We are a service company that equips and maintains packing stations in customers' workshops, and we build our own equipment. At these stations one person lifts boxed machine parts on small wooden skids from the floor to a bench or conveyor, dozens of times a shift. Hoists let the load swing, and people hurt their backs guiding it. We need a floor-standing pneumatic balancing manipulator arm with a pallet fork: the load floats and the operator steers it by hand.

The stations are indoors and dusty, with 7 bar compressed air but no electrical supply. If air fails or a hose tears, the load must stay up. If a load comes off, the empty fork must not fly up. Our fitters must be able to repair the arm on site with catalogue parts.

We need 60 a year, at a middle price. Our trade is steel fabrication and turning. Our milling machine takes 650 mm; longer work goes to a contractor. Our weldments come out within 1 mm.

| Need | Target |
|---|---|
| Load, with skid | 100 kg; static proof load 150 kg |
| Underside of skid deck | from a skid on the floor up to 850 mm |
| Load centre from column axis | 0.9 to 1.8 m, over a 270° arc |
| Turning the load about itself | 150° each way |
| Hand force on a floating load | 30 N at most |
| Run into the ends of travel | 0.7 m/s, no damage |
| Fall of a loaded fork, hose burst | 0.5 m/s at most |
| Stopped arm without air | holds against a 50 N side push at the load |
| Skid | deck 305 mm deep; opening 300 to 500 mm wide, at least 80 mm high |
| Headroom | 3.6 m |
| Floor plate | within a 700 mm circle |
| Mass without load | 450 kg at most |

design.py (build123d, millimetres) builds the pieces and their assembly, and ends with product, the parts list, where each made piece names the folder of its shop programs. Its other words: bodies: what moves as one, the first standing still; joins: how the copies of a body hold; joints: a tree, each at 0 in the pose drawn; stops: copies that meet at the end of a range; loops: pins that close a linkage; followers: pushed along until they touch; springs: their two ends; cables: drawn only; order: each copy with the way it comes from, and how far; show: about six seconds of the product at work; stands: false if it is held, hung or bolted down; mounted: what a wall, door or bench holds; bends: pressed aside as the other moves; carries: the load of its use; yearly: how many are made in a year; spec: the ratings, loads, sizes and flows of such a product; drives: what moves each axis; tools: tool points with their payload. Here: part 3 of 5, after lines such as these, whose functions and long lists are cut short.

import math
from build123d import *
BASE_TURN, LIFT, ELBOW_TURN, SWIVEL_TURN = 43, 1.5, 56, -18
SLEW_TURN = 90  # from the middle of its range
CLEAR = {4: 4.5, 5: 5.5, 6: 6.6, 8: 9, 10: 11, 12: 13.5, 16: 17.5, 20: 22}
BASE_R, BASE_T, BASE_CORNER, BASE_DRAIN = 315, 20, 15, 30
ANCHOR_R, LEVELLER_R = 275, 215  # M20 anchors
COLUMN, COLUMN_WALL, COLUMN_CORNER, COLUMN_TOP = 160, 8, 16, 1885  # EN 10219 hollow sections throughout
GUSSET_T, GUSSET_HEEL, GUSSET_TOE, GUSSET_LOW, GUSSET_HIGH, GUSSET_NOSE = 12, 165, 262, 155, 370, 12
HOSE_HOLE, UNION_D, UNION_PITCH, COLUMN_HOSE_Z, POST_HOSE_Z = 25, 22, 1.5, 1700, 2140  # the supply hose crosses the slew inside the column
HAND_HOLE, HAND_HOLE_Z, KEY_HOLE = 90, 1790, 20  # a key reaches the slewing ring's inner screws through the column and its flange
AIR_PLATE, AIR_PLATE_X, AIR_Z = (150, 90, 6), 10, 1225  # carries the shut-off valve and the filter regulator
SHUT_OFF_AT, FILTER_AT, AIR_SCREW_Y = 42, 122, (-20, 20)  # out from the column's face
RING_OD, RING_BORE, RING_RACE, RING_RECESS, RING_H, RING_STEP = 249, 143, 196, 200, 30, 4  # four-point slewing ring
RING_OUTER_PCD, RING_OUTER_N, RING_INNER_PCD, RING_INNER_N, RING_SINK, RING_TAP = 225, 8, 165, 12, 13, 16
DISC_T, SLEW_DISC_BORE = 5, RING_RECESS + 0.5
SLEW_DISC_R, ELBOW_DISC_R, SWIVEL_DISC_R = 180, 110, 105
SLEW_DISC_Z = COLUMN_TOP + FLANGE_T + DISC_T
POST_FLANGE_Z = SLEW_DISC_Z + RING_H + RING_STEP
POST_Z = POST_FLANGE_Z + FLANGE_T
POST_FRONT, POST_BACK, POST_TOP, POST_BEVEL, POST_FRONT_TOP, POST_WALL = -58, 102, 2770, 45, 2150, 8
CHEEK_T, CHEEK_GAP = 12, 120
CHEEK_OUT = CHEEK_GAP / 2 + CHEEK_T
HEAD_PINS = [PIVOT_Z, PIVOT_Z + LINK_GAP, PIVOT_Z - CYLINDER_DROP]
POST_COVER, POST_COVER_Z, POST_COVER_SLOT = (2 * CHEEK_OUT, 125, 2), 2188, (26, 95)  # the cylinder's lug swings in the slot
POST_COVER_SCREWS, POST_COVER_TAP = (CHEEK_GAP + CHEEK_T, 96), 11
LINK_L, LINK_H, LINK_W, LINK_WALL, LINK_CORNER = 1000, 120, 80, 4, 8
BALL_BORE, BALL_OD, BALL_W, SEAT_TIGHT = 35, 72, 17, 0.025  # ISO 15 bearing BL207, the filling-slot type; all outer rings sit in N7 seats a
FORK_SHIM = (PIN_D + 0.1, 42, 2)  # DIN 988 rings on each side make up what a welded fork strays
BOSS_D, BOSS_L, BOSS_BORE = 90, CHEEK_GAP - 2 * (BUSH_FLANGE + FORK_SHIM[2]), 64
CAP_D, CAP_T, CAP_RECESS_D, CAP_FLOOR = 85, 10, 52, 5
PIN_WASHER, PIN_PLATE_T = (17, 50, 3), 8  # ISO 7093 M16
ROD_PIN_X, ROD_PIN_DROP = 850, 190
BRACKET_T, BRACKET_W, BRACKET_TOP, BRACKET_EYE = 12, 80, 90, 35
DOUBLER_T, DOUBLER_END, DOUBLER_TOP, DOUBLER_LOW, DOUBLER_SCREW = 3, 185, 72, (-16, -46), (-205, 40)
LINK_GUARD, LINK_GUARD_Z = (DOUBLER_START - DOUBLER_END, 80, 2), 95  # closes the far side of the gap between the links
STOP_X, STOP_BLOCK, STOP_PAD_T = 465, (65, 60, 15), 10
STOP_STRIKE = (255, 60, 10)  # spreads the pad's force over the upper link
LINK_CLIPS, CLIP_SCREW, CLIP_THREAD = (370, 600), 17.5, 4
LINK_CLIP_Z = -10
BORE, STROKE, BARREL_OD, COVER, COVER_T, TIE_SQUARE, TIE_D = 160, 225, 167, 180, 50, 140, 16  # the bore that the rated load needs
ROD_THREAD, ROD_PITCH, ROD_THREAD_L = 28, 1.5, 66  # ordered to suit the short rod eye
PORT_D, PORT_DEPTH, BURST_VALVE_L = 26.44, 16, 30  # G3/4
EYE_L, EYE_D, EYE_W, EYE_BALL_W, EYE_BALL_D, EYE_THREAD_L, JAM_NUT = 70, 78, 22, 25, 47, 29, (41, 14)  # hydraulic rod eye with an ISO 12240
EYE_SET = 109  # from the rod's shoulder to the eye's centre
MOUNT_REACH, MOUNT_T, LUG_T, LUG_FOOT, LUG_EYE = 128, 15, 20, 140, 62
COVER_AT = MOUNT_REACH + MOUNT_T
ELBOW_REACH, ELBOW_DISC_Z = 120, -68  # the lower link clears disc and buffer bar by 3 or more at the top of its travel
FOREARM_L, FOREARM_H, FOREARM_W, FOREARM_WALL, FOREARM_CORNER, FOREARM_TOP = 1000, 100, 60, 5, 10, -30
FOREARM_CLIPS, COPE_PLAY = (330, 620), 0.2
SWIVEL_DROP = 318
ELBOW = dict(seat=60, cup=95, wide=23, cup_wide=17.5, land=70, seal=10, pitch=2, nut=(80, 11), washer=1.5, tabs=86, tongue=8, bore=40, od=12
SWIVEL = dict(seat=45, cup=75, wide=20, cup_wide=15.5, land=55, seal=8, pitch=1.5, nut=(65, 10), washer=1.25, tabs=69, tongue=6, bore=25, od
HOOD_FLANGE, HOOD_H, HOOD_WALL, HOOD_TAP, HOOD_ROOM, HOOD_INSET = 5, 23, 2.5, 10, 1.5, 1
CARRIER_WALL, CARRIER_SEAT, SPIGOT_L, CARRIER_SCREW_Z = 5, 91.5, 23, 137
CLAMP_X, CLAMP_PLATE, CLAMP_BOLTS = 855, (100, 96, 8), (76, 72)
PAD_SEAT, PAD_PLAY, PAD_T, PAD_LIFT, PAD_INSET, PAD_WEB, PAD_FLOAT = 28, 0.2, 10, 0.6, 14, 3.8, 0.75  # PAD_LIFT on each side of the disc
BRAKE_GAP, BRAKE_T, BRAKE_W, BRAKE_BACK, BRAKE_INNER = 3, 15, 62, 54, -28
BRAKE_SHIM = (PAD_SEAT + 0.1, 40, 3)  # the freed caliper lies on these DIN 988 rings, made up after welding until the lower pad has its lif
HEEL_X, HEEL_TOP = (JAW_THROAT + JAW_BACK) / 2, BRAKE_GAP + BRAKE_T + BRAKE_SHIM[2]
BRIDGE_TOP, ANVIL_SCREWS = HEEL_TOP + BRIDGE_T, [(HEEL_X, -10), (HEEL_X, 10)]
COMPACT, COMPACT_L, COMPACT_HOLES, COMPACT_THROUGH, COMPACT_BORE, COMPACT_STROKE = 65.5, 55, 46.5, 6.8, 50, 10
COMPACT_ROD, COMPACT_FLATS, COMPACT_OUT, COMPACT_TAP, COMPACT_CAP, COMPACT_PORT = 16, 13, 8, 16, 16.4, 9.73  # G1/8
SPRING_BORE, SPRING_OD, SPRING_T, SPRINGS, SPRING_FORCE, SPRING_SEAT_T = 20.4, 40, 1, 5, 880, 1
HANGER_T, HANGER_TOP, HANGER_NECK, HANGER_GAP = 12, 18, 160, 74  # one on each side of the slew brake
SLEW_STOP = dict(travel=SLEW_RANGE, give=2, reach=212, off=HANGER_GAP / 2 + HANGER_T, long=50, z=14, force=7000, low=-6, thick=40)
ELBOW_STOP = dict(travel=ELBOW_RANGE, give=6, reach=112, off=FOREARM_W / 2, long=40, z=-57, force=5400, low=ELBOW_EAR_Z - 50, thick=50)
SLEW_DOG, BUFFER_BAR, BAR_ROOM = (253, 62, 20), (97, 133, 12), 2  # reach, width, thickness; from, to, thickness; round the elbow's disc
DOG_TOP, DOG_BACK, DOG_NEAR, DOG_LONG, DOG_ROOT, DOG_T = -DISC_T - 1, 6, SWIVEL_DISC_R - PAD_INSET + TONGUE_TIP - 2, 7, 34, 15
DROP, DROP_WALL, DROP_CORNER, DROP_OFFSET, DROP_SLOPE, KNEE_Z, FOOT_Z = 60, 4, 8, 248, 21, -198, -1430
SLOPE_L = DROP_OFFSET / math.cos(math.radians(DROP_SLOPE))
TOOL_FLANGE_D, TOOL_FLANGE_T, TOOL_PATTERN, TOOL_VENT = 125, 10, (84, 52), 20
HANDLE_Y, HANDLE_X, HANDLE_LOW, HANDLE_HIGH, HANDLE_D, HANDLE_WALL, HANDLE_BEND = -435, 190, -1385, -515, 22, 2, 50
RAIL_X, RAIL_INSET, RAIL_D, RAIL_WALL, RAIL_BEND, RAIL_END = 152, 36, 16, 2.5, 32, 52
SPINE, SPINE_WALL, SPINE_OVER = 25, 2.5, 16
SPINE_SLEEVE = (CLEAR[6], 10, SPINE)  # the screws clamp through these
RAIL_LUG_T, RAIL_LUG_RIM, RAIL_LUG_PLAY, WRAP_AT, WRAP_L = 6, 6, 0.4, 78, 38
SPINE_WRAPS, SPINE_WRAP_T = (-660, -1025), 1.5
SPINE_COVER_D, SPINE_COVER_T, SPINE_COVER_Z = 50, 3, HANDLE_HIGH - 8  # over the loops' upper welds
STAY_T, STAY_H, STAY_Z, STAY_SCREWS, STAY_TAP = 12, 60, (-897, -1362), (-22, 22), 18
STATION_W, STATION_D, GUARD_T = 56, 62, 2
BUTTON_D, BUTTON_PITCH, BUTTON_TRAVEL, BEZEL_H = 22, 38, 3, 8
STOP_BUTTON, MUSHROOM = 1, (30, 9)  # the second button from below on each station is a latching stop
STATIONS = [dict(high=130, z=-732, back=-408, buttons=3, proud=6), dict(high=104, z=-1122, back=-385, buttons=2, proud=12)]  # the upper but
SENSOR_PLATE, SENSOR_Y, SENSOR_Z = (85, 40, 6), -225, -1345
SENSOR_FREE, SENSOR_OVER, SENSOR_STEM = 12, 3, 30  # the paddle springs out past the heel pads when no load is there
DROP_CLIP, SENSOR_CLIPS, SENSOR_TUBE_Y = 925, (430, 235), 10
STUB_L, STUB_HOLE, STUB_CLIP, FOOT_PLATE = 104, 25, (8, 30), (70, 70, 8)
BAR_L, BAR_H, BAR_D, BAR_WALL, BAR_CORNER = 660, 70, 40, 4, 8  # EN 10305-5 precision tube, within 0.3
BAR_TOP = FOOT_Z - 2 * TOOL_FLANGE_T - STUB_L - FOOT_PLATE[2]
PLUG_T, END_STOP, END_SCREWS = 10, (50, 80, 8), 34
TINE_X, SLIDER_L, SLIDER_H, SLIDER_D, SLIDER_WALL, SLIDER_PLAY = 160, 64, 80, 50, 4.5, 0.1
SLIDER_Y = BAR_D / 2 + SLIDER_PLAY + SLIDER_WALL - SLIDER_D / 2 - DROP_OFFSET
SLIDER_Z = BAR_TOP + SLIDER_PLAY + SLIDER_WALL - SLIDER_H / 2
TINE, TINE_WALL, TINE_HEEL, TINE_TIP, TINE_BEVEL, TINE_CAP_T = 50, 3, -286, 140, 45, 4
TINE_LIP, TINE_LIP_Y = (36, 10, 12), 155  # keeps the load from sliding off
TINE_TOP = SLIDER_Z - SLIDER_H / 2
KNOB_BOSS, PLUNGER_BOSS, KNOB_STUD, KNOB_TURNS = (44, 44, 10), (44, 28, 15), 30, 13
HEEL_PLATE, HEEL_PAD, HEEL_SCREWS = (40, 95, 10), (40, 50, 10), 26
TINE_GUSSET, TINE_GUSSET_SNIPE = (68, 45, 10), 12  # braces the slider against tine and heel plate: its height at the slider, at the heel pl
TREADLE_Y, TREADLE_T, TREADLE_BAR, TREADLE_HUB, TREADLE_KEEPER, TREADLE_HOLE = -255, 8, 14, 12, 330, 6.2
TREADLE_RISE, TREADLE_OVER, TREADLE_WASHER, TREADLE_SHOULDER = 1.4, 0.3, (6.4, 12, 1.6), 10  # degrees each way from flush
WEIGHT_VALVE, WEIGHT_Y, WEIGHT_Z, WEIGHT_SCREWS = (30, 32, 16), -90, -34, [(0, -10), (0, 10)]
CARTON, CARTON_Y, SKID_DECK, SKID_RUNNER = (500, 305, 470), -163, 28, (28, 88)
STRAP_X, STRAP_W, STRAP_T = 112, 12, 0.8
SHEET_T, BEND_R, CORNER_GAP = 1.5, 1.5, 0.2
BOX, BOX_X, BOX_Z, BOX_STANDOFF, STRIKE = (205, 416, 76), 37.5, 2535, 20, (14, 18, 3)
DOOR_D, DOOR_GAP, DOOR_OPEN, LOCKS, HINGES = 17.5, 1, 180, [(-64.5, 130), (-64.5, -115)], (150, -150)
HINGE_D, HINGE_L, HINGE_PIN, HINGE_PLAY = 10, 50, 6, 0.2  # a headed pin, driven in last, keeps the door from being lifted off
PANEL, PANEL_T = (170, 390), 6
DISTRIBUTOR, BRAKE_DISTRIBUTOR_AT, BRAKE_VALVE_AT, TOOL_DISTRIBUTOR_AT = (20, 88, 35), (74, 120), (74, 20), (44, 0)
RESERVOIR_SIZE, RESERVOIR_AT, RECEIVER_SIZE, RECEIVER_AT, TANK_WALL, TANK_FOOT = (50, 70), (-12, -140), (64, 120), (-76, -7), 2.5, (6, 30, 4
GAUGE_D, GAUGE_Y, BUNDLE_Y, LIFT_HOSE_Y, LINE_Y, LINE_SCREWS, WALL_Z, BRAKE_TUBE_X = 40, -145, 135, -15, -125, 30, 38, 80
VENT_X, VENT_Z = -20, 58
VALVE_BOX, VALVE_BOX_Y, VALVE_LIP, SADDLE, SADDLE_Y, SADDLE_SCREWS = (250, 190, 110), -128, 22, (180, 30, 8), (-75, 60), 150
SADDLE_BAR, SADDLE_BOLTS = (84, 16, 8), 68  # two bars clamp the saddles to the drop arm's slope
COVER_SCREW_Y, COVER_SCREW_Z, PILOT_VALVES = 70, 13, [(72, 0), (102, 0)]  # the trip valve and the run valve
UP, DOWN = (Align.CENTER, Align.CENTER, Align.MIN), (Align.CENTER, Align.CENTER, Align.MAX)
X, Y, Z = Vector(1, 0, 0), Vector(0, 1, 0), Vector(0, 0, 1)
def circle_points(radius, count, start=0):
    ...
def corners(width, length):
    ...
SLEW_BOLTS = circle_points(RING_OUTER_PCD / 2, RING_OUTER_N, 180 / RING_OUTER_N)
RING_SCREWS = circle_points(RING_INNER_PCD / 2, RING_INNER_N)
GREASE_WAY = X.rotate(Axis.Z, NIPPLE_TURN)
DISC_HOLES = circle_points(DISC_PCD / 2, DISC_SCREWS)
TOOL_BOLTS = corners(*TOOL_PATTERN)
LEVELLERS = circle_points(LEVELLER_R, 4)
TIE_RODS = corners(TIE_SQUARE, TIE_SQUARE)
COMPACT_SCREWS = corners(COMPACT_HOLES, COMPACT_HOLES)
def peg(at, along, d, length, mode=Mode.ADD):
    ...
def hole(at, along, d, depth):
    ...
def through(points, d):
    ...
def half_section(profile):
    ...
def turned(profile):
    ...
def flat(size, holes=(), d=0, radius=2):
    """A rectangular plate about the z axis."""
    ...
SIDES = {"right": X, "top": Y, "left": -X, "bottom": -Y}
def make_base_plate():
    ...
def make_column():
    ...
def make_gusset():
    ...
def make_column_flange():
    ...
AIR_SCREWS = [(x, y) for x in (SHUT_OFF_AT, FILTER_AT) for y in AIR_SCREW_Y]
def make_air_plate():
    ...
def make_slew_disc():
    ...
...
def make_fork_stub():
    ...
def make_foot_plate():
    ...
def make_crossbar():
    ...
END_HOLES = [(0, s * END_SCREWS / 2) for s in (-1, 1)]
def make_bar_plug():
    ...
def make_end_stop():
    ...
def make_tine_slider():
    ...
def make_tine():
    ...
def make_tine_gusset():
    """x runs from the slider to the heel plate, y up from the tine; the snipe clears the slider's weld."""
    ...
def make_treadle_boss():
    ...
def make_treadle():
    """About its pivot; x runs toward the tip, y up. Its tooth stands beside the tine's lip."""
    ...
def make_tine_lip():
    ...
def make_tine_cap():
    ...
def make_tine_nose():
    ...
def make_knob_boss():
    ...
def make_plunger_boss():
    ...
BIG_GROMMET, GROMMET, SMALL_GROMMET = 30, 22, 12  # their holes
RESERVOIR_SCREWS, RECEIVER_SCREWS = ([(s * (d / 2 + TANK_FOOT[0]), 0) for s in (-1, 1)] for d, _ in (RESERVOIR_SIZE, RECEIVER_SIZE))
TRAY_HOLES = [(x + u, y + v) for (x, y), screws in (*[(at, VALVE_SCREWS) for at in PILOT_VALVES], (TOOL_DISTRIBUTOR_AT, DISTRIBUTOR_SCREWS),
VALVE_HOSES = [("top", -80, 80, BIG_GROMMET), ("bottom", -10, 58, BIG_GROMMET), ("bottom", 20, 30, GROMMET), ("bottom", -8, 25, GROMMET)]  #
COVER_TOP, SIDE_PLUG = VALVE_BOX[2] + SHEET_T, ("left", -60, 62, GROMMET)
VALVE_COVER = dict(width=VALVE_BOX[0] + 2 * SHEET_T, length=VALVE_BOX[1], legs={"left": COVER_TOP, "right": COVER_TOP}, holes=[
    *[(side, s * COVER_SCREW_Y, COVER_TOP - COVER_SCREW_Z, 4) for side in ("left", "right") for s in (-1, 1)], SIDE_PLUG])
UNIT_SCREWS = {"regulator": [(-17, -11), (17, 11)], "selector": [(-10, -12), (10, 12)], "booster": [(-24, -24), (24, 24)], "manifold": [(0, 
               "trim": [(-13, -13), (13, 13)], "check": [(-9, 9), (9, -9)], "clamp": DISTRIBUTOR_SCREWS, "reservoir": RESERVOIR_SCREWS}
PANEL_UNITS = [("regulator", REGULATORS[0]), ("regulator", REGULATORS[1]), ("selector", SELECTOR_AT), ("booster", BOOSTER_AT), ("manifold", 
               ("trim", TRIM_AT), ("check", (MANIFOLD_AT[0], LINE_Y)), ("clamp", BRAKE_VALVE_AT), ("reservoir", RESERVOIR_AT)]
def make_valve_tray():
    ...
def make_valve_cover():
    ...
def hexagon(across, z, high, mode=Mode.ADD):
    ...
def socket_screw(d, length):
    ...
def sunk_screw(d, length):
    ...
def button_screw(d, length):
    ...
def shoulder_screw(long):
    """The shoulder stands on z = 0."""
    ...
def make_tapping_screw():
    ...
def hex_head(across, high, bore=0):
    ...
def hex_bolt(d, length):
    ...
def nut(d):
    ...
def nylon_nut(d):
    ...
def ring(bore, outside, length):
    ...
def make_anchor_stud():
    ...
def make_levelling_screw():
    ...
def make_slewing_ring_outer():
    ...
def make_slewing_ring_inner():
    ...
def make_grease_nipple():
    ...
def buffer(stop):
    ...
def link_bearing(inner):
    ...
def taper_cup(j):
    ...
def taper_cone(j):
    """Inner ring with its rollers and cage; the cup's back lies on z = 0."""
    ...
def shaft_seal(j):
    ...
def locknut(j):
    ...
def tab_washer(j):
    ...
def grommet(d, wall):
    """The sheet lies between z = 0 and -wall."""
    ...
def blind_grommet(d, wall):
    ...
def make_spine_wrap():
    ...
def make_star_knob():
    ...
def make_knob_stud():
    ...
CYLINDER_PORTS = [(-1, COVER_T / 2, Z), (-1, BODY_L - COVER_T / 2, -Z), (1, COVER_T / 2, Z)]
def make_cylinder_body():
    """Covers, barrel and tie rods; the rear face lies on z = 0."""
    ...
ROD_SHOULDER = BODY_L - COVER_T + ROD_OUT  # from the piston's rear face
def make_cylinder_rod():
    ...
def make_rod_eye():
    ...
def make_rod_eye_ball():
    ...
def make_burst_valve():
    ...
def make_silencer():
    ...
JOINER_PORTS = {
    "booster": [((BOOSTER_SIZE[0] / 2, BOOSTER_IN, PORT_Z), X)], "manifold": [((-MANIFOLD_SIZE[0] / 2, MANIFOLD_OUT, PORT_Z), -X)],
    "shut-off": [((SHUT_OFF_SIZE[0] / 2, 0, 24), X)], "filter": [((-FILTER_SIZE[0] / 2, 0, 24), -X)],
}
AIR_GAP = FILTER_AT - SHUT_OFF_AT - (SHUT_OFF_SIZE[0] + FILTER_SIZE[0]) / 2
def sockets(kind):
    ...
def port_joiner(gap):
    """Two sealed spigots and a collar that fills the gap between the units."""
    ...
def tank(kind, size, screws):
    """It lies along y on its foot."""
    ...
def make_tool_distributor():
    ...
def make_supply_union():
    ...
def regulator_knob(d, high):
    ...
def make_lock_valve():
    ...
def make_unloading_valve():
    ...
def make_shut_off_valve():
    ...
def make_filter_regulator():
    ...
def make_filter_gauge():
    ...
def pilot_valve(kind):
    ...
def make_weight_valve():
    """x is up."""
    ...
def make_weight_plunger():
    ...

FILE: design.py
def make_sensor_valve():
    """z points away from its plate; y is up."""
    with BuildPart() as valve:
        with Locations((0, -15, 0)):
            add(flat((42, 64, 20), radius=3))
        through(SENSOR_SCREWS, CLEAR[4])
        hole((21, -3 - SENSOR_PLATE[1] / 2, 10), -X, 8.1, SENSOR_STEM + SENSOR_OVER)
        sockets("sensor")
    return valve.part


def make_sensor_paddle():
    reach = CARTON_Y - SENSOR_Y - 21
    with BuildPart() as paddle:
        peg((0, 0, -SENSOR_STEM), Z, 8, SENSOR_STEM + reach - 3)
        with Locations((0, 0, reach - 3)):
            add(flat((30, 76, 3), radius=6))
    return paddle.part


def button_places(s):
    return [(0, BUTTON_PITCH * (k - (s["buttons"] - 1) / 2), STATION_D + 2) for k in range(s["buttons"])]


def station(s, kind):
    with BuildPart() as box:
        add(flat((STATION_W, s["high"] - 4, STATION_D + 2), radius=5))
        for x, y in station_screws(s):
            hole((x, y, 0), Z, 5, 12)
        for at in button_places(s):
            peg(at, Z, BUTTON_D + 7, BEZEL_H)
            hole(Vector(at) + Z * BEZEL_H, -Z, BUTTON_D + 0.1, 16 + BUTTON_TRAVEL)
        sockets(kind)
    return box.part


def button(s):
    return turned([(0, -8), (BUTTON_D / 2, -8), (BUTTON_D / 2, s["proud"], 1), (0, s["proud"])])


def make_stop_button():
    (d, high), neck = MUSHROOM, BEZEL_H + BUTTON_TRAVEL
    return turned([(0, -8), (BUTTON_D / 2, -8), (BUTTON_D / 2, neck), (d / 2, neck, 0.5), (d / 2, neck + high, 4), (0, neck + high)])


COMPACT_PORTS = (COMPACT_CAP / 2, COMPACT_L - COMPACT_CAP / 2)  # to clamp, to free
COMPACT_PISTON = COMPACT_L - 2 * COMPACT_CAP - COMPACT_STROKE


def make_brake_cylinder():
    """The rear face lies on z = 0; the rod comes out at +z, and the ports face +x."""
    with BuildPart() as body:
        for z, wide, high in ((0, COMPACT, COMPACT_CAP), (COMPACT_CAP, COMPACT - 0.6, COMPACT_L - 2 * COMPACT_CAP), (COMPACT_L - COMPACT_CAP, COMPACT, COMPACT_CAP)):
            with Locations((0, 0, z)):
                add(flat((wide, wide, high), COMPACT_SCREWS, COMPACT_THROUGH, 6.5))
        with Locations((0, 0, COMPACT_CAP)):
            with PolarLocations(COMPACT / 2, 3, 90, 270):
                Box(8, 5.2, COMPACT_L - 2 * COMPACT_CAP, align=UP, mode=Mode.SUBTRACT)  # sensor grooves
        hole((0, 0, 0), Z, 12, 2)
        hole((0, 0, COMPACT_CAP), Z, COMPACT_BORE, COMPACT_PISTON + COMPACT_STROKE)
        hole((0, 0, COMPACT_CAP), Z, COMPACT_ROD + 0.1, COMPACT_L)
        for z, way in zip(COMPACT_PORTS, (Z, -Z)):
            hole((COMPACT / 2, 0, z), -X, COMPACT_PORT, 7.5)
            hole((COMPACT / 2, 0, z), -X, 3, 14)
            hole((COMPACT / 2 - 12, 0, z), way, 3, COMPACT_CAP / 2)
    return body.part


def make_brake_rod():
    top, r, front = COMPACT_L + COMPACT_OUT, COMPACT_BORE / 2 - 0.05, COMPACT_CAP + COMPACT_PISTON
    with BuildPart() as rod:
        add(turned([(0, COMPACT_CAP), (r, COMPACT_CAP), (r, front), (COMPACT_ROD / 2, front), (COMPACT_ROD / 2, top, 0.5), (5, top), (5, top - COMPACT_TAP), (0, top - COMPACT_TAP)]))
        with Locations(*[(s * COMPACT_FLATS, 0, top) for s in (-1, 1)]):
            Box(COMPACT_FLATS, COMPACT_ROD, COMPACT_OUT - 1, align=DOWN, mode=Mode.SUBTRACT)
    return rod.part


SPRING_STACK = COMPACT_OUT - SPRING_SEAT_T


def make_brake_spring():
    """As it lies in the freed brake: the lowest disc's inner edge on z = 0, the highest one's outer edge on top."""
    each = SPRING_STACK / SPRINGS
    with BuildPart() as stack:
        for k in range(SPRINGS):
            near, far = (SPRING_OD / 2, SPRING_BORE / 2) if k % 2 else (SPRING_BORE / 2, SPRING_OD / 2)
            low, high = k * each - 0.02 * (k > 0), (k + 1) * each
            revolve(half_section([(near, low), (far, high - SPRING_T), (far, high), (near, low + SPRING_T)]), Axis.Z)
    return stack.part


def make_brake_fitting():
    with BuildPart() as fitting:
        Cylinder(COMPACT_PORT / 2, 6, align=DOWN)
        hexagon(12, 0, 4)
        with Locations((0, 0, 4)):
            add(flat((10, 11, 12)))
        sockets("brake")
        hole((0, 0, 10), -Z, 3, 16)
        hole((-1.5, 0, 10), X, 3, 10)
    return fitting.part


# ---------------------------------------------------------------- the load
def make_carton():
    with BuildPart() as carton:
        Box(*CARTON, align=UP)
        fillet(carton.edges(), 5)
        with Locations((0, 0, 6)):
            Box(*[side - 12 for side in CARTON], align=UP, mode=Mode.SUBTRACT)
    return carton.part


def make_strap():
    with BuildPart() as strap:
        with BuildSketch(Plane.YZ):
            with Locations((0, (SKID_DECK + CARTON[2]) / 2)):
                RectangleRounded(CARTON[1] + 2 * STRAP_T, SKID_DECK + CARTON[2] + 2 * STRAP_T, STRAP_T)
                Rectangle(CARTON[1], SKID_DECK + CARTON[2], mode=Mode.SUBTRACT)
        extrude(amount=STRAP_W / 2, both=True)
    return strap.part


def make_skid():
    with BuildPart() as skid:
        with Locations(*[(0, s * (CARTON[1] / 2 - 35), 0) for s in (-1, 0, 1)]):
            Box(CARTON[0], 70, SKID_DECK, align=UP)
        with Locations(*[(s * (CARTON[0] / 2 - 2), 5, 0) for s in (-1, 1)]):
            Box(SKID_RUNNER[0], CARTON[1] + 10, SKID_RUNNER[1], align=DOWN)
    return skid.part


# ---------------------------------------------------------------- where the links stand
def at(origin, z, x=None):
    return Location(Plane(origin, x_dir=x, z_dir=z))


def side(y):
    """A plate drawn in the arm's plane, with its back face at y."""
    return Pos(0, y, 0) * Rot(90, 0, 0)


def spot(frame, point=(0, 0, 0)):
    return (frame * Pos(*point)).position


def way(frame, direction):
    return spot(frame, tuple(direction)) - frame.position


FLIP = Rot(180, 0, 0)
WORLD, BASE = Location(), Rot(0, 0, BASE_TURN)
AIR = BASE * at((AIR_PLATE_X, -COLUMN / 2, AIR_Z), -X, -Y)
SHUT_OFF, FILTER = AIR * Pos(SHUT_OFF_AT, 0, 0), AIR * Pos(FILTER_AT, 0, 0)
RING = Pos(0, 0, SLEW_DISC_Z)
HAND_HOLE_FRAME, NIPPLE = BASE * at((0, COLUMN / 2, HAND_HOLE_Z), Y), Pos(0, 0, POST_FLANGE_Z) * at(NIPPLE_AT, GREASE_WAY)
POST_COVER_FRAME = at((POST_FRONT, 0, POST_COVER_Z), -X, -Y)
LOWER, UPPER = (Pos(0, 0, z) * Rot(0, LIFT, 0) for z in HEAD_PINS[:2])
ALONG_LINK = at((0, 0, 0), -X, Z)
ELBOW_FRAME = Pos(spot(LOWER, (-LINK_L, 0, 0)))
A3 = ELBOW_FRAME * Pos(-ELBOW_REACH, 0, ELBOW_DISC_Z)
FORE = A3 * Rot(0, 0, ELBOW_TURN)
FORE_TUBE = FORE * Pos(0, 0, FOREARM_TOP - FOREARM_H / 2)
A4 = FORE * Pos(-FOREARM_L, 0, -SWIVEL_DROP)
TOOL = A4 * Rot(0, 0, SWIVEL_TURN - 90)

ROD_PIVOT, MOUNT_PIVOT = LOWER * Pos(-ROD_PIN_X, 0, -ROD_PIN_DROP) * side(0), Pos(0, 0, HEAD_PINS[2]) * side(0)
PIVOTS = [*[frame * Pos(x, 0, 0) * side(0) for x in (0, -LINK_L) for frame in (LOWER, UPPER)], MOUNT_PIVOT]  # head low, head high, elbow low, elbow high, cylinder
PIVOT_ENDS = [pivot * end for pivot in PIVOTS for end in (WORLD, FLIP)]
LINK_CAPS = [frame * at((x, 0, s * BOSS_D / 2), X * out, Y * out * s) for frame in (LOWER, UPPER) for x, out in ((0, 1), (-LINK_L, -1)) for s in (-1, 1)]
PIN_SPAN = ROD_PIVOT.position - MOUNT_PIVOT.position
CYLINDER = Pos(MOUNT_PIVOT.position) * Rot(0, math.degrees(math.atan2(PIN_SPAN.Z, -PIN_SPAN.X)), 0)
BARREL, MOUNT = (CYLINDER * at((-COVER_AT, 0, 0), z, Z) for z in (-X, X))
EYE = BARREL * Pos(0, 0, PIN_SPAN.length - COVER_AT)
ROD = EYE * Pos(0, 0, -EYE_SET - ROD_SHOULDER)
PISTON_OUT = PIN_SPAN.length - COVER_AT - EYE_SET - ROD_SHOULDER - COVER_T
BURST_VALVE, SILENCER, UNLOADING_VALVE = (BARREL * at((0, s * COVER / 2, z), Y * s, X) for s, z, _ in CYLINDER_PORTS)
LOCK_VALVE = BURST_VALVE * Pos(0, 0, BURST_VALVE_L)
CAP_SEATS = [end * Pos(0, 0, CHEEK_OUT) for end in PIVOT_ENDS[:8]]
PLATE_SEATS = [pivot * end * Pos(0, 0, out) for pivot, out in ((MOUNT_PIVOT, CHEEK_OUT), (ROD_PIVOT, LINK_W / 2 + BRACKET_T)) for end in (WORLD, FLIP)]
SHIM_SEATS = [pivot * end * Pos(0, 0, gap / 2 - FORK_SHIM[2]) for pivot, gap in (*[(pivot, CHEEK_GAP) for pivot in PIVOTS], (ROD_PIVOT, LINK_W)) for end in (WORLD, FLIP)]
BOLT_SEATS = [seat * Pos(0, 0, high) for seats, high in ((CAP_SEATS, CAP_FLOOR + PIN_WASHER[2]), (PLATE_SEATS, PIN_PLATE_T)) for seat in seats]

BRAKES = [RING * Pos(SLEW_DISC_R - PAD_INSET, 0, 0), A3 * Rot(0, 0, 180) * Pos(ELBOW_DISC_R - PAD_INSET, 0, 0), A4 * Rot(0, 0, 90) * Pos(SWIVEL_DISC_R - PAD_INSET, 0, 0)]
BRAKE_CYLINDERS = [brake * Pos(0, 0, BRIDGE_TOP + COMPACT_L) * FLIP for brake in BRAKES]
BRAKE_FITTINGS = [[cylinder * at((COMPACT / 2, 0, z), X, -Z) * Rot(0, 0, turn) for z, turn in zip(COMPACT_PORTS, (0, 30))] for cylinder in BRAKE_CYLINDERS]
BRAKE_SPRINGS = [brake * Pos(0, 0, BRIDGE_TOP - COMPACT_OUT) for brake in BRAKES]
PADS = [brake * pad for brake in BRAKES for pad in (Pos(0, 0, PAD_LIFT + PAD_T) * FLIP, Pos(0, 0, PAD_SEAT_Z))]
SLEW_POST, ELBOW_POST = RING * Rot(0, 0, -SLEW_TURN) * Pos(0, 0, SLEW_STOP["low"]), A3 * Rot(0, 0, 180) * Pos(0, 0, ELBOW_STOP["low"])
SLEW_BUFFERS, ELBOW_BUFFERS = ([post * at(*seat) for seat in buffer_seats(stop)] for post, stop in ((SLEW_POST, SLEW_STOP), (ELBOW_POST, ELBOW_STOP)))
TAPERS = {name: [frame * Pos(0, 0, j["low"] + j["wide"]) * FLIP, frame * Pos(0, 0, j["high"] - j["wide"])] for name, frame, j in (("elbow", A3, ELBOW), ("swivel", A4, SWIVEL))}
CARRIER_SEATS = [A4 * at(out * (SWIVEL["od"] / 2) + Z * CARRIER_SCREW_Z, out) for out in CARRIER_SCREWS]
CLAMP = FORE_TUBE * Pos(-CLAMP_X, 0, 0)
CLAMP_HALF = FOREARM_H / 2 + CLAMP_PLATE[2]

BOX_FRAME = at((BOX_X, -CHEEK_OUT - BOX_STANDOFF, BOX_Z), -Y, X)
PANEL_FRAME = BOX_FRAME * Pos(0, 0, SHEET_T + PANEL_T)
UNITS = [PANEL_FRAME * Pos(x, y, 0) for _, (x, y) in PANEL_UNITS]
EMPTY, LIMIT, SELECTOR, BOOSTER, MANIFOLD, BRAKE_DISTRIBUTOR, TRIM_VALVE, CHECK_VALVE, BRAKE_VALVE, RESERVOIR = UNITS
TALL_SEATS, SHORT_SEATS, FOOT_SEATS = ([unit * Pos(x, y, high) for unit, (kind, _) in zip(UNITS, PANEL_UNITS) if kind in kinds for x, y in UNIT_SCREWS[kind]]
                                       for high, kinds in ((50, ("regulator", "booster", "manifold", "check")), (35, ("selector", "brakes", "trim", "clamp")), (TANK_FOOT[2], ("reservoir",))))
DOOR_FACE = BOX[2] + DOOR_GAP + DOOR_D
LOCK_FRAMES = [BOX_FRAME * Pos(x, y, DOOR_FACE) * Rot(0, 0, 180) for x, y in LOCKS]
HINGE_FRAMES = [BOX_FRAME * at(((BOX[0] + HINGE_D) / 2, y, BOX[2] + DOOR_GAP / 2), Y, X) for y in HINGES]
GAUGE = BOX_FRAME * at((-BOX[0] / 2, GAUGE_Y, WALL_Z), -X, Z)
LINE = BOX_FRAME * at((BOX[0] / 2, LINE_Y, WALL_Z), X, -Z)
BUNDLE_WALL, LIFT_WALL = (BOX_FRAME * at((-BOX[0] / 2, y, WALL_Z), -X, Z) for y in (BUNDLE_Y, LIFT_HOSE_Y))

BRAKE_WALL, VENT = BOX_FRAME * at((BRAKE_TUBE_X, -BOX[1] / 2, WALL_Z), -Y), BOX_FRAME * at((VENT_X, BOX[1] / 2, VENT_Z), Y)
UNION, POST_WALL_HOLE = BASE * at((COLUMN / 2, 0, COLUMN_HOSE_Z), X, -Z), at((POST_BACK, 0, POST_HOSE_Z), X)

SLOPE = TOOL * Pos(0, 0, KNEE_Z) * Rot(DROP_SLOPE, 0, 0)
SHIN = TOOL * at((0, -DROP_OFFSET, FOOT_Z), Z, Y)
FOOT = TOOL * Pos(0, -DROP_OFFSET, FOOT_Z)
HANDLES = [TOOL * Pos(0, HANDLE_Y, (HANDLE_LOW + HANDLE_HIGH) / 2) * Rot(0, 0, turn) for turn in (0, 180)]
SPINE_COVER = TOOL * at((0, HANDLE_Y - SPINE / 2, SPINE_COVER_Z), -Y)
GUARDS = [TOOL * Pos(SPINE / 2 + guard_sheet(s)["width"] / 2, 0, s["z"]) * side(s["back"]) for s in STATIONS]
STATION_FRAMES = [guard * Pos(0, 0, GUARD_T) for guard in GUARDS]
BUTTONS = [[frame * Pos(*place) for k, place in enumerate(button_places(s)) if k != STOP_BUTTON] for frame, s in zip(STATION_FRAMES, STATIONS)]
STOP_BUTTONS = [frame * Pos(*button_places(s)[STOP_BUTTON]) for frame, s in zip(STATION_FRAMES, STATIONS)]
SENSOR = TOOL * at((DROP / 2 + SENSOR_PLATE[2], SENSOR_Y, SENSOR_Z), X, Y)
PADDLE = SENSOR * at((21, -3 - SENSOR_PLATE[1] / 2, 10), X, -Z)
VALVES = SLOPE * Pos(0, VALVE_BOX_Y, DROP / 2 + SADDLE[2])
VALVE_LID = VALVES * Pos(0, 0, COVER_TOP) * Rot(0, 180, 0)
TRIP_VALVE, RUN_VALVE, TOOL_DISTRIBUTOR, RECEIVER = (VALVES * Pos(x, y, SHEET_T) for x, y in (*PILOT_VALVES, TOOL_DISTRIBUTOR_AT, RECEIVER_AT))
VALVE_WALLS = [VALVES * at((x, SIDES[name].Y * VALVE_BOX[1] / 2, z), SIDES[name]) for name, x, z, _ in VALVE_HOSES]
COVER_SEATS = [VALVES * at((s * VALVE_COVER["width"] / 2, y, COVER_SCREW_Z), X * s) for s in (1, -1) for y in (-COVER_SCREW_Y, COVER_SCREW_Y)]
SADDLE_BARS = [VALVES * Pos(0, y, -SADDLE[2] - DROP - SADDLE_BAR[2]) for y in SADDLE_Y]
STUB = FOOT * Pos(0, 0, -2 * TOOL_FLANGE_T - STUB_L)
BAR = TOOL * Pos(0, -DROP_OFFSET, BAR_TOP - BAR_H / 2)
BAR_ENDS = [BAR * at((s * BAR_L / 2, 0, 0), X * s, Y * s) for s in (-1, 1)]
TINES = [TOOL * Pos(s * TINE_X, 0, 0) for s in (-1, 1)]
KNOB_BOSSES = [tine * at((0, SLIDER_Y - SLIDER_D / 2, SLIDER_Z), -Y, X) for tine in TINES]
KNOBS = [tine * at((0, -DROP_OFFSET - BAR_D / 2 - KNOB_STUD, SLIDER_Z), -Y, X) for tine in TINES]
PLUNGERS = [tine * Pos(0, -DROP_OFFSET, SLIDER_Z + SLIDER_H / 2 + PLUNGER_BOSS[2]) for tine in TINES]
HEELS = [tine * at((0, CARTON_Y - HEEL_PAD[2], TINE_TOP + HEEL_PLATE[1] / 2), Y, -X) for tine in TINES]
NOSES = [tine * Pos(0, TINE_TIP, TINE_TOP - TINE / 2) * Rot(-TINE_BEVEL, 0, 0) * at((0, 0, 0), Y, Z) for tine in TINES]
WEIGHT_VALVES = [tine * at((WEIGHT_VALVE[2] / 2 - s * (TINE + WEIGHT_VALVE[2]) / 2, WEIGHT_Y, TINE_TOP + WEIGHT_Z), -X, Z) for tine, s in zip(TINES, (-1, 1))]
WEIGHT_PLUNGERS = [valve * at((-TREADLE_BAR - WEIGHT_Z, 0, WEIGHT_VALVE[2] / 2), X) for valve in WEIGHT_VALVES]
WEIGHT_SEATS = [tine * at((-s * (TINE / 2 + WEIGHT_VALVE[2]), WEIGHT_Y + y, TINE_TOP + WEIGHT_Z), X * -s) for tine, s in zip(TINES, (-1, 1)) for _, y in WEIGHT_SCREWS]
TREADLES = [tine * at((-s * (TINE / 2 + TREADLE_WASHER[2] + TREADLE_T / 2) - TREADLE_T / 2, TREADLE_Y, TINE_TOP - TINE / 2), X, Y) for tine, s in zip(TINES, (-1, 1))]
TREADLE_SEATS = [tine * at((-s * TINE / 2, TREADLE_Y + y, TINE_TOP - TINE / 2), X * -s) for tine, s in zip(TINES, (-1, 1)) for y in (0, TREADLE_KEEPER)]
LOAD = TOOL * Pos(0, CARTON_Y + CARTON[1] / 2, TINE_TOP)

CLIPS = [*[UPPER * at((-x, -LINK_W / 2, LINK_CLIP_Z), -Y, -Z) for x in LINK_CLIPS],
         LOWER * at((BRACKET_CLIP[0] + CLIP_SCREW - ROD_PIN_X, -LINK_W / 2 - BRACKET_T, BRACKET_CLIP[1]), -Y, -X),
         *[FORE_TUBE * at((-x, FOREARM_W / 2, 0), Y, -Z) for x in FOREARM_CLIPS],
         CLAMP * at((0, CLIP_SCREW, CLAMP_HALF), Z, -Y), SHIN * at((-DROP / 2, 0, DROP_CLIP), -X, Y)]
SMALL_CLIPS = [*[SHIN * at((SENSOR_TUBE_Y, -DROP / 2, z), -Y, -X) for z in SENSOR_CLIPS], STUB * at((STUB_CLIP[0], DROP / 2, STUB_CLIP[1]), Y, -X)]

if __name__ == "__main__":
    assembly = Compound(children=[
        BASE * make_base_plate(),  # Base plate-1
        BASE * Pos(0, 0, BASE_T) * make_column(),  # Column-1
        *[BASE * Rot(0, 0, 45 + 90 * k) * Pos(0, 0, BASE_T) * side(GUSSET_T / 2) * make_gusset() for k in range(4)],  # Gusset
        BASE * Pos(0, 0, COLUMN_TOP) * make_column_flange(),  # Column flange-1
        HAND_HOLE_FRAME * blind_grommet(HAND_HOLE, COLUMN_WALL),  # Hand hole plug-1
        AIR * Pos(AIR_PLATE[0] / 2, 0, -AIR_PLATE[2]) * make_air_plate(),  # Air plate-1
        *[BASE * Pos(x, y, 0) * make_anchor_stud() for x, y in circle_points(ANCHOR_R, 6)],  # Anchor stud
        *[BASE * Pos(x, y, BASE_T) * ring(21, 37, 3) for x, y in circle_points(ANCHOR_R, 6)],  # Anchor washer
        *[BASE * Pos(x, y, BASE_T + 3) * nut(20) for x, y in circle_points(ANCHOR_R, 6)],  # Anchor nut
        *[BASE * Pos(x, y, BASE_T) * make_levelling_screw() for x, y in LEVELLERS],  # Levelling screw
        SHUT_OFF * make_shut_off_valve(),  # Shut-off valve-1
        SHUT_OFF * at(*JOINER_PORTS["shut-off"][0]) * port_joiner(AIR_GAP),  # Long port joiner-1
        FILTER * make_filter_regulator(),  # Filter regulator-1
        FILTER * at((0, 46, 24), Y) * regulator_knob(38, 26),  # Filter knob-1
        FILTER * at((24, 0, 24), X) * make_filter_gauge(),  # Filter gauge-1
        *[AIR * Pos(x, y, -AIR_PLATE[2]) * FLIP * socket_screw(5, 16) for x, y in AIR_SCREWS],  # Air unit screw
        UNION * make_supply_union(),  # Supply union-1
        POST_WALL_HOLE * grommet(HOSE_HOLE, POST_WALL),  # Supply grommet-1
        BASE * RING * Pos(0, 0, -DISC_T) * make_slew_disc(),  # Slew disc-1
        BASE * RING * make_slewing_ring_outer(),  # Slewing ring outer-1
        *[BASE * Pos(x, y, COLUMN_TOP) * FLIP * hex_bolt(12, 55) for x, y in SLEW_BOLTS],  # Slew bolt
        SLEW_POST * Pos(0, 0, -SLEW_DOG[2]) * make_slew_dog(),  # Slew dog-1
        SLEW_POST * make_slew_buffer_post(),  # Slew buffer post-1
        *[seat * buffer(SLEW_STOP) for seat in SLEW_BUFFERS],  # Slew buffer

        RING * make_slewing_ring_inner(),  # Slewing ring inner-1
        *[RING * Pos(x, y, RING_STEP + RING_SINK) * FLIP * socket_screw(10, 30) for x, y in RING_SCREWS],  # Ring screw
        Pos(0, 0, POST_FLANGE_Z) * make_post_flange(),  # Post flange-1
        NIPPLE * make_grease_nipple(),  # Grease nipple-1
        *[side(y) * make_head_cheek() for y in (-CHEEK_GAP / 2, CHEEK_OUT)],  # Head cheek
        at((POST_BACK - POST_WALL, 0, POST_Z + POST_BACK_H / 2), X, Y) * make_post_back(),  # Post back-1
        at((POST_FRONT, 0, POST_Z + POST_FRONT_H / 2), X, Y) * make_post_front(),  # Post front-1
        Pos(POST_BACK - POST_WALL - ROOF_L / 2, 0, POST_TOP - POST_WALL) * make_post_roof(),  # Post roof-1
        POST_COVER_FRAME * make_post_cover(),  # Post cover-1
        *[POST_COVER_FRAME * Pos(x, y, POST_COVER[2]) * button_screw(6, 10) for x, y in corners(*POST_COVER_SCREWS)],  # Post cover screw
        *[RING * side(y) * make_brake_hanger() for y in (-HANGER_GAP / 2, HANGER_GAP / 2 + HANGER_T)],  # Brake hanger

        LOWER * ALONG_LINK * make_lower_link(),  # Lower link-1
        UPPER * ALONG_LINK * make_upper_link(),  # Upper link-1
        *[pivot * make_link_boss() for pivot in PIVOTS],  # Link boss
        *[seat * make_link_cap() for seat in LINK_CAPS],  # Link cap
        *[LOWER * Pos(-ROD_PIN_X, 0, 0) * side(y) * make_rod_bracket() for y in (-LINK_W / 2, LINK_W / 2 + BRACKET_T)],  # Rod bracket
        *[LOWER * side(y) * make_link_doubler() for y in (-LINK_W / 2, LINK_W / 2 + DOUBLER_T)],  # Link doubler
        *[LOWER * at((DOUBLER_SCREW[0], s * (LINK_W / 2 + DOUBLER_T), DOUBLER_SCREW[1]), Y * s) * socket_screw(8, 10) for s in (-1, 1)],  # Doubler screw
        LOWER * Pos(-DOUBLER_END - LINK_GUARD[0] / 2, 0, LINK_GUARD_Z) * side(LINK_W / 2 + DOUBLER_T + LINK_GUARD[2]) * make_link_guard(),  # Link guard-1
        LOWER * Pos(-STOP_X, 0, LINK_H / 2) * make_stop_block(),  # Stop block-1
        LOWER * Pos(-STOP_X, 0, LINK_H / 2 + STOP_BLOCK[2]) * make_stop_pad(),  # Stop pad-1
        UPPER * Pos(-STOP_X, 0, -LINK_H / 2 - STOP_STRIKE[2]) * make_stop_strike(),  # Stop strike-1
        *[end * Pos(0, 0, BOSS_L / 2 - BALL_W) * link_bearing(False) for end in PIVOT_ENDS],  # Link bearing outer
        *[end * Pos(0, 0, BOSS_L / 2 - BALL_W) * link_bearing(True) for end in PIVOT_ENDS],  # Link bearing inner
        *[pivot * Pos(0, 0, BALL_W - BOSS_L / 2) * make_bearing_sleeve() for pivot in PIVOTS],  # Bearing sleeve
        *[end * Pos(0, 0, BOSS_L / 2) * FLIP * make_bearing_bush() for end in PIVOT_ENDS],  # Bearing bush
        *[seat * ring(*FORK_SHIM) for seat in SHIM_SEATS],  # Fork shim
        *[pivot * make_pivot_pin() for pivot in PIVOTS],  # Pivot pin
        *[seat * make_pivot_cap() for seat in CAP_SEATS],  # Pivot cap
        *[seat * Pos(0, 0, CAP_FLOOR) * ring(*PIN_WASHER) for seat in CAP_SEATS],  # Pin washer
        *[seat * make_pin_plate() for seat in PLATE_SEATS],  # Pin plate
        *[seat * hex_bolt(16, 30) for seat in BOLT_SEATS],  # Pin bolt

        BARREL * make_cylinder_body(),  # Lift cylinder body-1
        ROD * make_cylinder_rod(),  # Lift cylinder rod-1
        MOUNT * make_mount_plate(),  # Mount plate-1
        CYLINDER * side(LUG_T / 2) * make_mount_lug(),  # Mount lug-1
        *[MOUNT * Pos(x, y, MOUNT_T) * sunk_screw(16, 35) for x, y in TIE_RODS],  # Mount screw
        EYE * Pos(0, 0, -EYE_L - JAM_NUT[1]) * hex_head(*JAM_NUT, ROD_THREAD),  # Jam nut-1
        EYE * make_rod_eye(),  # Rod eye-1
        ROD_PIVOT * make_rod_eye_ball(),  # Rod eye ball-1
        *[ROD_PIVOT * end * Pos(0, 0, EYE_BALL_W / 2) * FLIP * make_eye_spacer() for end in (WORLD, FLIP)],  # Eye spacer
        ROD_PIVOT * make_rod_pin(),  # Rod pin-1
        BURST_VALVE * make_burst_valve(),  # Hose burst valve-1
        LOCK_VALVE * make_lock_valve(),  # Lock valve-1
        UNLOADING_VALVE * make_unloading_valve(),  # Unloading valve-1
        SILENCER * make_silencer(),  # Silencer-1

        *[ELBOW_FRAME * side(y) * make_elbow_plate() for y in (-CHEEK_GAP / 2, CHEEK_OUT)],  # Elbow plate
        A3 * make_elbow_housing(),  # Elbow housing-1
        *[seat * taper_cup(ELBOW) for seat in TAPERS["elbow"]],  # Elbow bearing cup
        *[seat * taper_cone(ELBOW) for seat in TAPERS["elbow"]],  # Elbow bearing cone
        A3 * Pos(0, 0, ELBOW["low"] - ELBOW["seal"] - 3) * shaft_seal(ELBOW),  # Elbow seal-1
        FORE * make_elbow_spindle(),  # Elbow spindle-1
        FORE * Pos(0, 0, ELBOW["high"]) * tab_washer(ELBOW),  # Elbow tab washer-1
        FORE * Pos(0, 0, ELBOW["high"] + ELBOW["washer"]) * locknut(ELBOW),  # Elbow locknut-1
        A3 * Pos(0, 0, ELBOW["high"]) * make_elbow_hood(),  # Elbow hood-1
        FORE * Pos(0, 0, -DISC_T) * make_elbow_disc(),  # Elbow disc-1
        ELBOW_POST * Pos(0, 0, ELBOW_STOP["thick"]) * make_buffer_bar(),  # Buffer bar-1
        ELBOW_POST * make_elbow_buffer_post(),  # Elbow buffer post-1
        *[seat * buffer(ELBOW_STOP) for seat in ELBOW_BUFFERS],  # Elbow buffer
        FORE_TUBE * ALONG_LINK * make_forearm(),  # Forearm-1
        CLAMP * Pos(0, 0, FOREARM_H / 2) * make_clamp_plate(),  # Upper clamp plate-1
        CLAMP * Pos(0, 0, -CLAMP_HALF) * make_clamp_plate(),  # Lower clamp plate-1
        *[CLAMP * Pos(x, y, -CLAMP_HALF) * FLIP * hex_bolt(8, 130) for x, y in corners(*CLAMP_BOLTS)],  # Clamp bolt
        *[CLAMP * Pos(x, y, CLAMP_HALF) * nylon_nut(8) for x, y in corners(*CLAMP_BOLTS)],  # Clamp nut

        A4 * make_swivel_housing(),  # Swivel housing-1
        *[seat * taper_cup(SWIVEL) for seat in TAPERS["swivel"]],  # Swivel bearing cup
        *[seat * taper_cone(SWIVEL) for seat in TAPERS["swivel"]],  # Swivel bearing cone
        A4 * Pos(0, 0, SWIVEL["low"] - SWIVEL["seal"] - 3) * shaft_seal(SWIVEL),  # Swivel seal-1
        TOOL * make_swivel_spindle(),  # Swivel spindle-1
        TOOL * Pos(0, 0, SWIVEL["high"]) * tab_washer(SWIVEL),  # Swivel tab washer-1
        TOOL * Pos(0, 0, SWIVEL["high"] + SWIVEL["washer"]) * locknut(SWIVEL),  # Swivel locknut-1
        A4 * Pos(0, 0, SWIVEL["high"]) * make_swivel_hood(),  # Swivel hood-1
        *[frame * Pos(x, y, j["high"] + HOOD_FLANGE) * socket_screw(5, 12) for frame, j in ((A3, ELBOW), (A4, SWIVEL)) for x, y in hood_screws(j)],  # Hood screw
        TOOL * Pos(0, 0, -DISC_T) * make_swivel_disc(),  # Swivel disc-1
        *[frame * Pos(x, y, 0) * sunk_screw(5, 12) for frame in (FORE, TOOL) for x, y in DISC_HOLES],  # Disc screw
        TOOL * Rot(0, 0, 180) * Pos(0, 0, DOG_TOP - DOG_T) * make_swivel_dog(),  # Swivel dog-1
        A4 * make_brake_carrier(),  # Brake carrier-1
        *[seat * socket_screw(6, 12) for seat in CARRIER_SEATS],  # Carrier screw

        BRAKES[0] * Pos(0, 0, BRAKE_GAP) * make_slew_brake_plate(),  # Slew brake plate-1
        BRAKES[1] * Pos(0, 0, BRAKE_GAP) * make_elbow_brake_plate(),  # Elbow brake plate-1
        BRAKES[2] * Pos(0, 0, BRAKE_GAP) * make_swivel_brake_plate(),  # Swivel brake plate-1
        *[brake * make_brake_anvil() for brake in BRAKES],  # Brake anvil
        *[brake * Pos(0, 0, BRAKE_GAP + BRAKE_T) * ring(*BRAKE_SHIM) for brake in BRAKES],  # Brake shim
        *[brake * Pos(0, 0, HEEL_TOP) * make_caliper_bridge() for brake in BRAKES],  # Caliper bridge
        *[brake * Pos(x, y, BRIDGE_TOP) * sunk_screw(8, 35) for brake in BRAKES for x, y in ANVIL_SCREWS],  # Anvil screw
        *[pad * make_brake_pad() for pad in PADS],  # Brake pad
        *[pad * shoulder_screw(PAD_WEB + PAD_PLAY) for pad in PADS],  # Pad screw
        *[brake * Pos(0, 0, PAD_LIFT + PAD_T) * make_brake_ram() for brake in BRAKES],  # Brake ram
        *[seat * make_brake_spring() for seat in BRAKE_SPRINGS],  # Brake spring
        *[seat * Pos(0, 0, SPRING_STACK) * ring(*BRAKE_SHIM[:2], SPRING_SEAT_T) for seat in BRAKE_SPRINGS],  # Spring seat
        *[cylinder * make_brake_cylinder() for cylinder in BRAKE_CYLINDERS],  # Brake cylinder
        *[cylinder * make_brake_rod() for cylinder in BRAKE_CYLINDERS],  # Brake rod
        *[seat * make_brake_fitting() for seats in BRAKE_FITTINGS for seat in seats],  # Brake fitting
        *[cylinder * Pos(x, y, 0) * FLIP * socket_screw(6, 70) for cylinder in BRAKE_CYLINDERS for x, y in COMPACT_SCREWS],  # Brake screw

        TOOL * at((0, 0, KNEE_Z), Z, Y) * make_drop_neck(),  # Drop neck-1
        SLOPE * at((0, -SLOPE_L, 0), Y, -Z) * make_drop_slope(),  # Drop slope-1
        SHIN * make_drop_tube(),  # Drop tube-1
        FOOT * Pos(0, 0, -TOOL_FLANGE_T) * make_arm_flange(),  # Arm flange-1
        FOOT * Pos(0, 0, -2 * TOOL_FLANGE_T) * make_fork_flange(),  # Fork flange-1
        *[FOOT * Pos(x, y, -2 * TOOL_FLANGE_T) * FLIP * socket_screw(10, 20) for x, y in TOOL_BOLTS],  # Tool screw
        HANDLES[0] * Pos(0, 0, -SPINE_L / 2) * make_handle_spine(),  # Handle spine-1
        *[TOOL * at((0, HANDLE_Y - SPINE / 2, z + rise), Y) * ring(*SPINE_SLEEVE) for z in STAY_Z for rise in STAY_SCREWS],  # Spine sleeve
        *[TOOL * at((-STAY_T / 2, HANDLE_Y + (SPINE + STAY_L) / 2, z), X, Y) * make_handle_stay() for z in STAY_Z],  # Handle stay
        *[TOOL * at((0, HANDLE_Y - SPINE / 2, z + rise), -Y) * socket_screw(6, 40) for z in STAY_Z for rise in STAY_SCREWS],  # Stay screw
        *[handle * make_handle_loop() for handle in HANDLES],  # Handle loop
        *[handle * make_inner_rail() for handle in HANDLES],  # Inner rail
        *[handle * at((RAIL_END + 4, 0, s * HANDLE_H / 2), X, Z * -s) * make_rail_lug() for handle in HANDLES for s in (-1, 1)],  # Rail lug
        *[handle * at((WRAP_AT, 0, s * (HANDLE_H / 2 - RAIL_INSET)), X) * ring(RAIL_D + 0.1, RAIL_D + 4, WRAP_L) for handle in HANDLES for s in (-1, 1)],  # Grip wrap
        *[TOOL * Pos(0, HANDLE_Y, z) * make_spine_wrap() for z in SPINE_WRAPS],  # Spine wrap
        SPINE_COVER * make_spine_cover(),  # Spine cover-1
        SPINE_COVER * Pos(0, 0, SPINE_COVER_T) * button_screw(4, 8),  # Spine cover screw-1
        GUARDS[0] * make_upper_guard(),  # Upper guard-1
        GUARDS[1] * make_lower_guard(),  # Lower guard-1
        STATION_FRAMES[0] * station(STATIONS[0], "upper"),  # Upper station-1
        STATION_FRAMES[1] * station(STATIONS[1], "lower"),  # Lower station-1
        *[place * button(STATIONS[0]) for place in BUTTONS[0]],  # Upper button
        *[place * button(STATIONS[1]) for place in BUTTONS[1]],  # Lower button
        STOP_BUTTONS[0] * make_stop_button(),  # Upper stop button-1
        STOP_BUTTONS[1] * make_stop_button(),  # Lower stop button-1
        *[guard * Pos(x, y, 0) * FLIP * button_screw(5, 10) for guard, s in zip(GUARDS, STATIONS) for x, y in station_screws(s)],  # Station screw

        SENSOR * Pos(0, 0, -SENSOR_PLATE[2]) * make_sensor_plate(),  # Sensor plate-1
        SENSOR * make_sensor_valve(),  # Load sensor valve-1
        PADDLE * make_sensor_paddle(),  # Load sensor paddle-1
        *[SENSOR * Pos(x, y, 20) * socket_screw(4, 25) for x, y in SENSOR_SCREWS],  # Sensor screw

        *[VALVES * Pos(0, y, -SADDLE[2]) * make_saddle() for y in SADDLE_Y],  # Saddle
        *[bar * make_saddle_bar() for bar in SADDLE_BARS],  # Saddle bar
        *[bar * Pos(x, y, 0) * FLIP * socket_screw(6, 75) for bar in SADDLE_BARS for x, y in SADDLE_BAR_HOLES],  # Saddle bolt
        VALVES * make_valve_tray(),  # Valve tray-1
        *[VALVES * Pos(x, y, SHEET_T) * socket_screw(6, 10) for x, _ in SADDLE_HOLES for y in SADDLE_Y],  # Tray screw
        TRIP_VALVE * pilot_valve("trip"),  # Trip valve-1
        RUN_VALVE * pilot_valve("run"),  # Run valve-1
        TOOL_DISTRIBUTOR * make_tool_distributor(),  # Tool distributor-1
        RECEIVER * tank("receiver", RECEIVER_SIZE, RECEIVER_SCREWS),  # Air receiver-1
        *[VALVES * Pos(x, y, SHEET_T + 35) * socket_screw(4, 45) for x, y in TRAY_HOLES[:6]],  # Valve screw
        *[RECEIVER * Pos(x, y, TANK_FOOT[2]) * socket_screw(4, 12) for x, y in RECEIVER_SCREWS],  # Receiver screw
        *[VALVES * Pos(x, y, 0) * FLIP * nylon_nut(4) for x, y in TRAY_HOLES],  # Valve nut
        VALVE_LID * make_valve_cover(),  # Valve cover-1
        *[seat * make_tapping_screw() for seat in COVER_SEATS],  # Cover screw
        VALVE_LID * at((-VALVE_COVER["width"] / 2, *SIDE_PLUG[1:3]), -X) * blind_grommet(GROMMET, SHEET_T),  # Blind grommet-1
        VALVE_WALLS[3] * blind_grommet(GROMMET, SHEET_T),  # Blind grommet-2
        *[wall * grommet(BIG_GROMMET, SHEET_T) for wall in (BUNDLE_WALL, *VALVE_WALLS[:2])],  # Bundle grommet

        STUB * make_fork_stub(),  # Fork stub-1
        BAR * Pos(0, 0, BAR_H / 2) * make_foot_plate(),  # Foot plate-1
        BAR * side(-BAR_D / 2) * make_foot_plate(),  # Foot plate-2
        BAR * at((-BAR_L / 2, 0, 0), X, Z) * make_crossbar(),  # Crossbar-1
        *[end * Pos(0, 0, -PLUG_T) * make_bar_plug() for end in BAR_ENDS],  # Bar plug
        *[end * make_end_stop() for end in BAR_ENDS],  # End stop
        *[end * Pos(x, y, END_STOP[2]) * socket_screw(8, 20) for end in BAR_ENDS for x, y in END_HOLES],  # End screw
        *[tine * at((SLIDER_L / 2, SLIDER_Y, SLIDER_Z), -X, Z) * make_tine_slider() for tine in TINES],  # Tine slider
        *[tine * at((0, TINE_HEEL, TINE_TOP - TINE / 2), Y, Z) * make_tine() for tine in TINES],  # Tine
        *[tine * at((0, TINE_HEEL, TINE_TOP - TINE / 2), -Y, X) * make_tine_cap() for tine in TINES],  # Tine cap
        *[nose * make_tine_nose() for nose in NOSES],  # Tine nose
        *[tine * Pos(0, TINE_LIP_Y, TINE_TOP) * make_tine_lip() for tine in TINES],  # Tine lip
        *[tine * at((-TINE_GUSSET[2] / 2, SLIDER_Y + SLIDER_D / 2, TINE_TOP), X, Y) * make_tine_gusset() for tine in TINES],  # Tine gusset
        *[seat * FLIP * make_treadle_boss() for seat in TREADLE_SEATS],  # Treadle boss
        *[treadle * make_treadle() for treadle in TREADLES],  # Treadle
        *[seat * ring(*TREADLE_WASHER) for seat in TREADLE_SEATS],  # Treadle washer
        *[seat * shoulder_screw(TREADLE_SHOULDER) for seat in TREADLE_SEATS],  # Treadle screw
        *[valve * make_weight_valve() for valve in WEIGHT_VALVES],  # Weight valve
        *[plunger * make_weight_plunger() for plunger in WEIGHT_PLUNGERS],  # Weight plunger
        *[seat * socket_screw(4, 20) for seat in WEIGHT_SEATS],  # Weight valve screw
        *[boss * make_knob_boss() for boss in KNOB_BOSSES],  # Knob boss
        *[plunger * Pos(0, 0, -PLUNGER_BOSS[2]) * make_plunger_boss() for plunger in PLUNGERS],  # Plunger boss
        *[knob * make_star_knob() for knob in KNOBS],  # Star knob
        *[knob * make_knob_stud() for knob in KNOBS],  # Knob stud
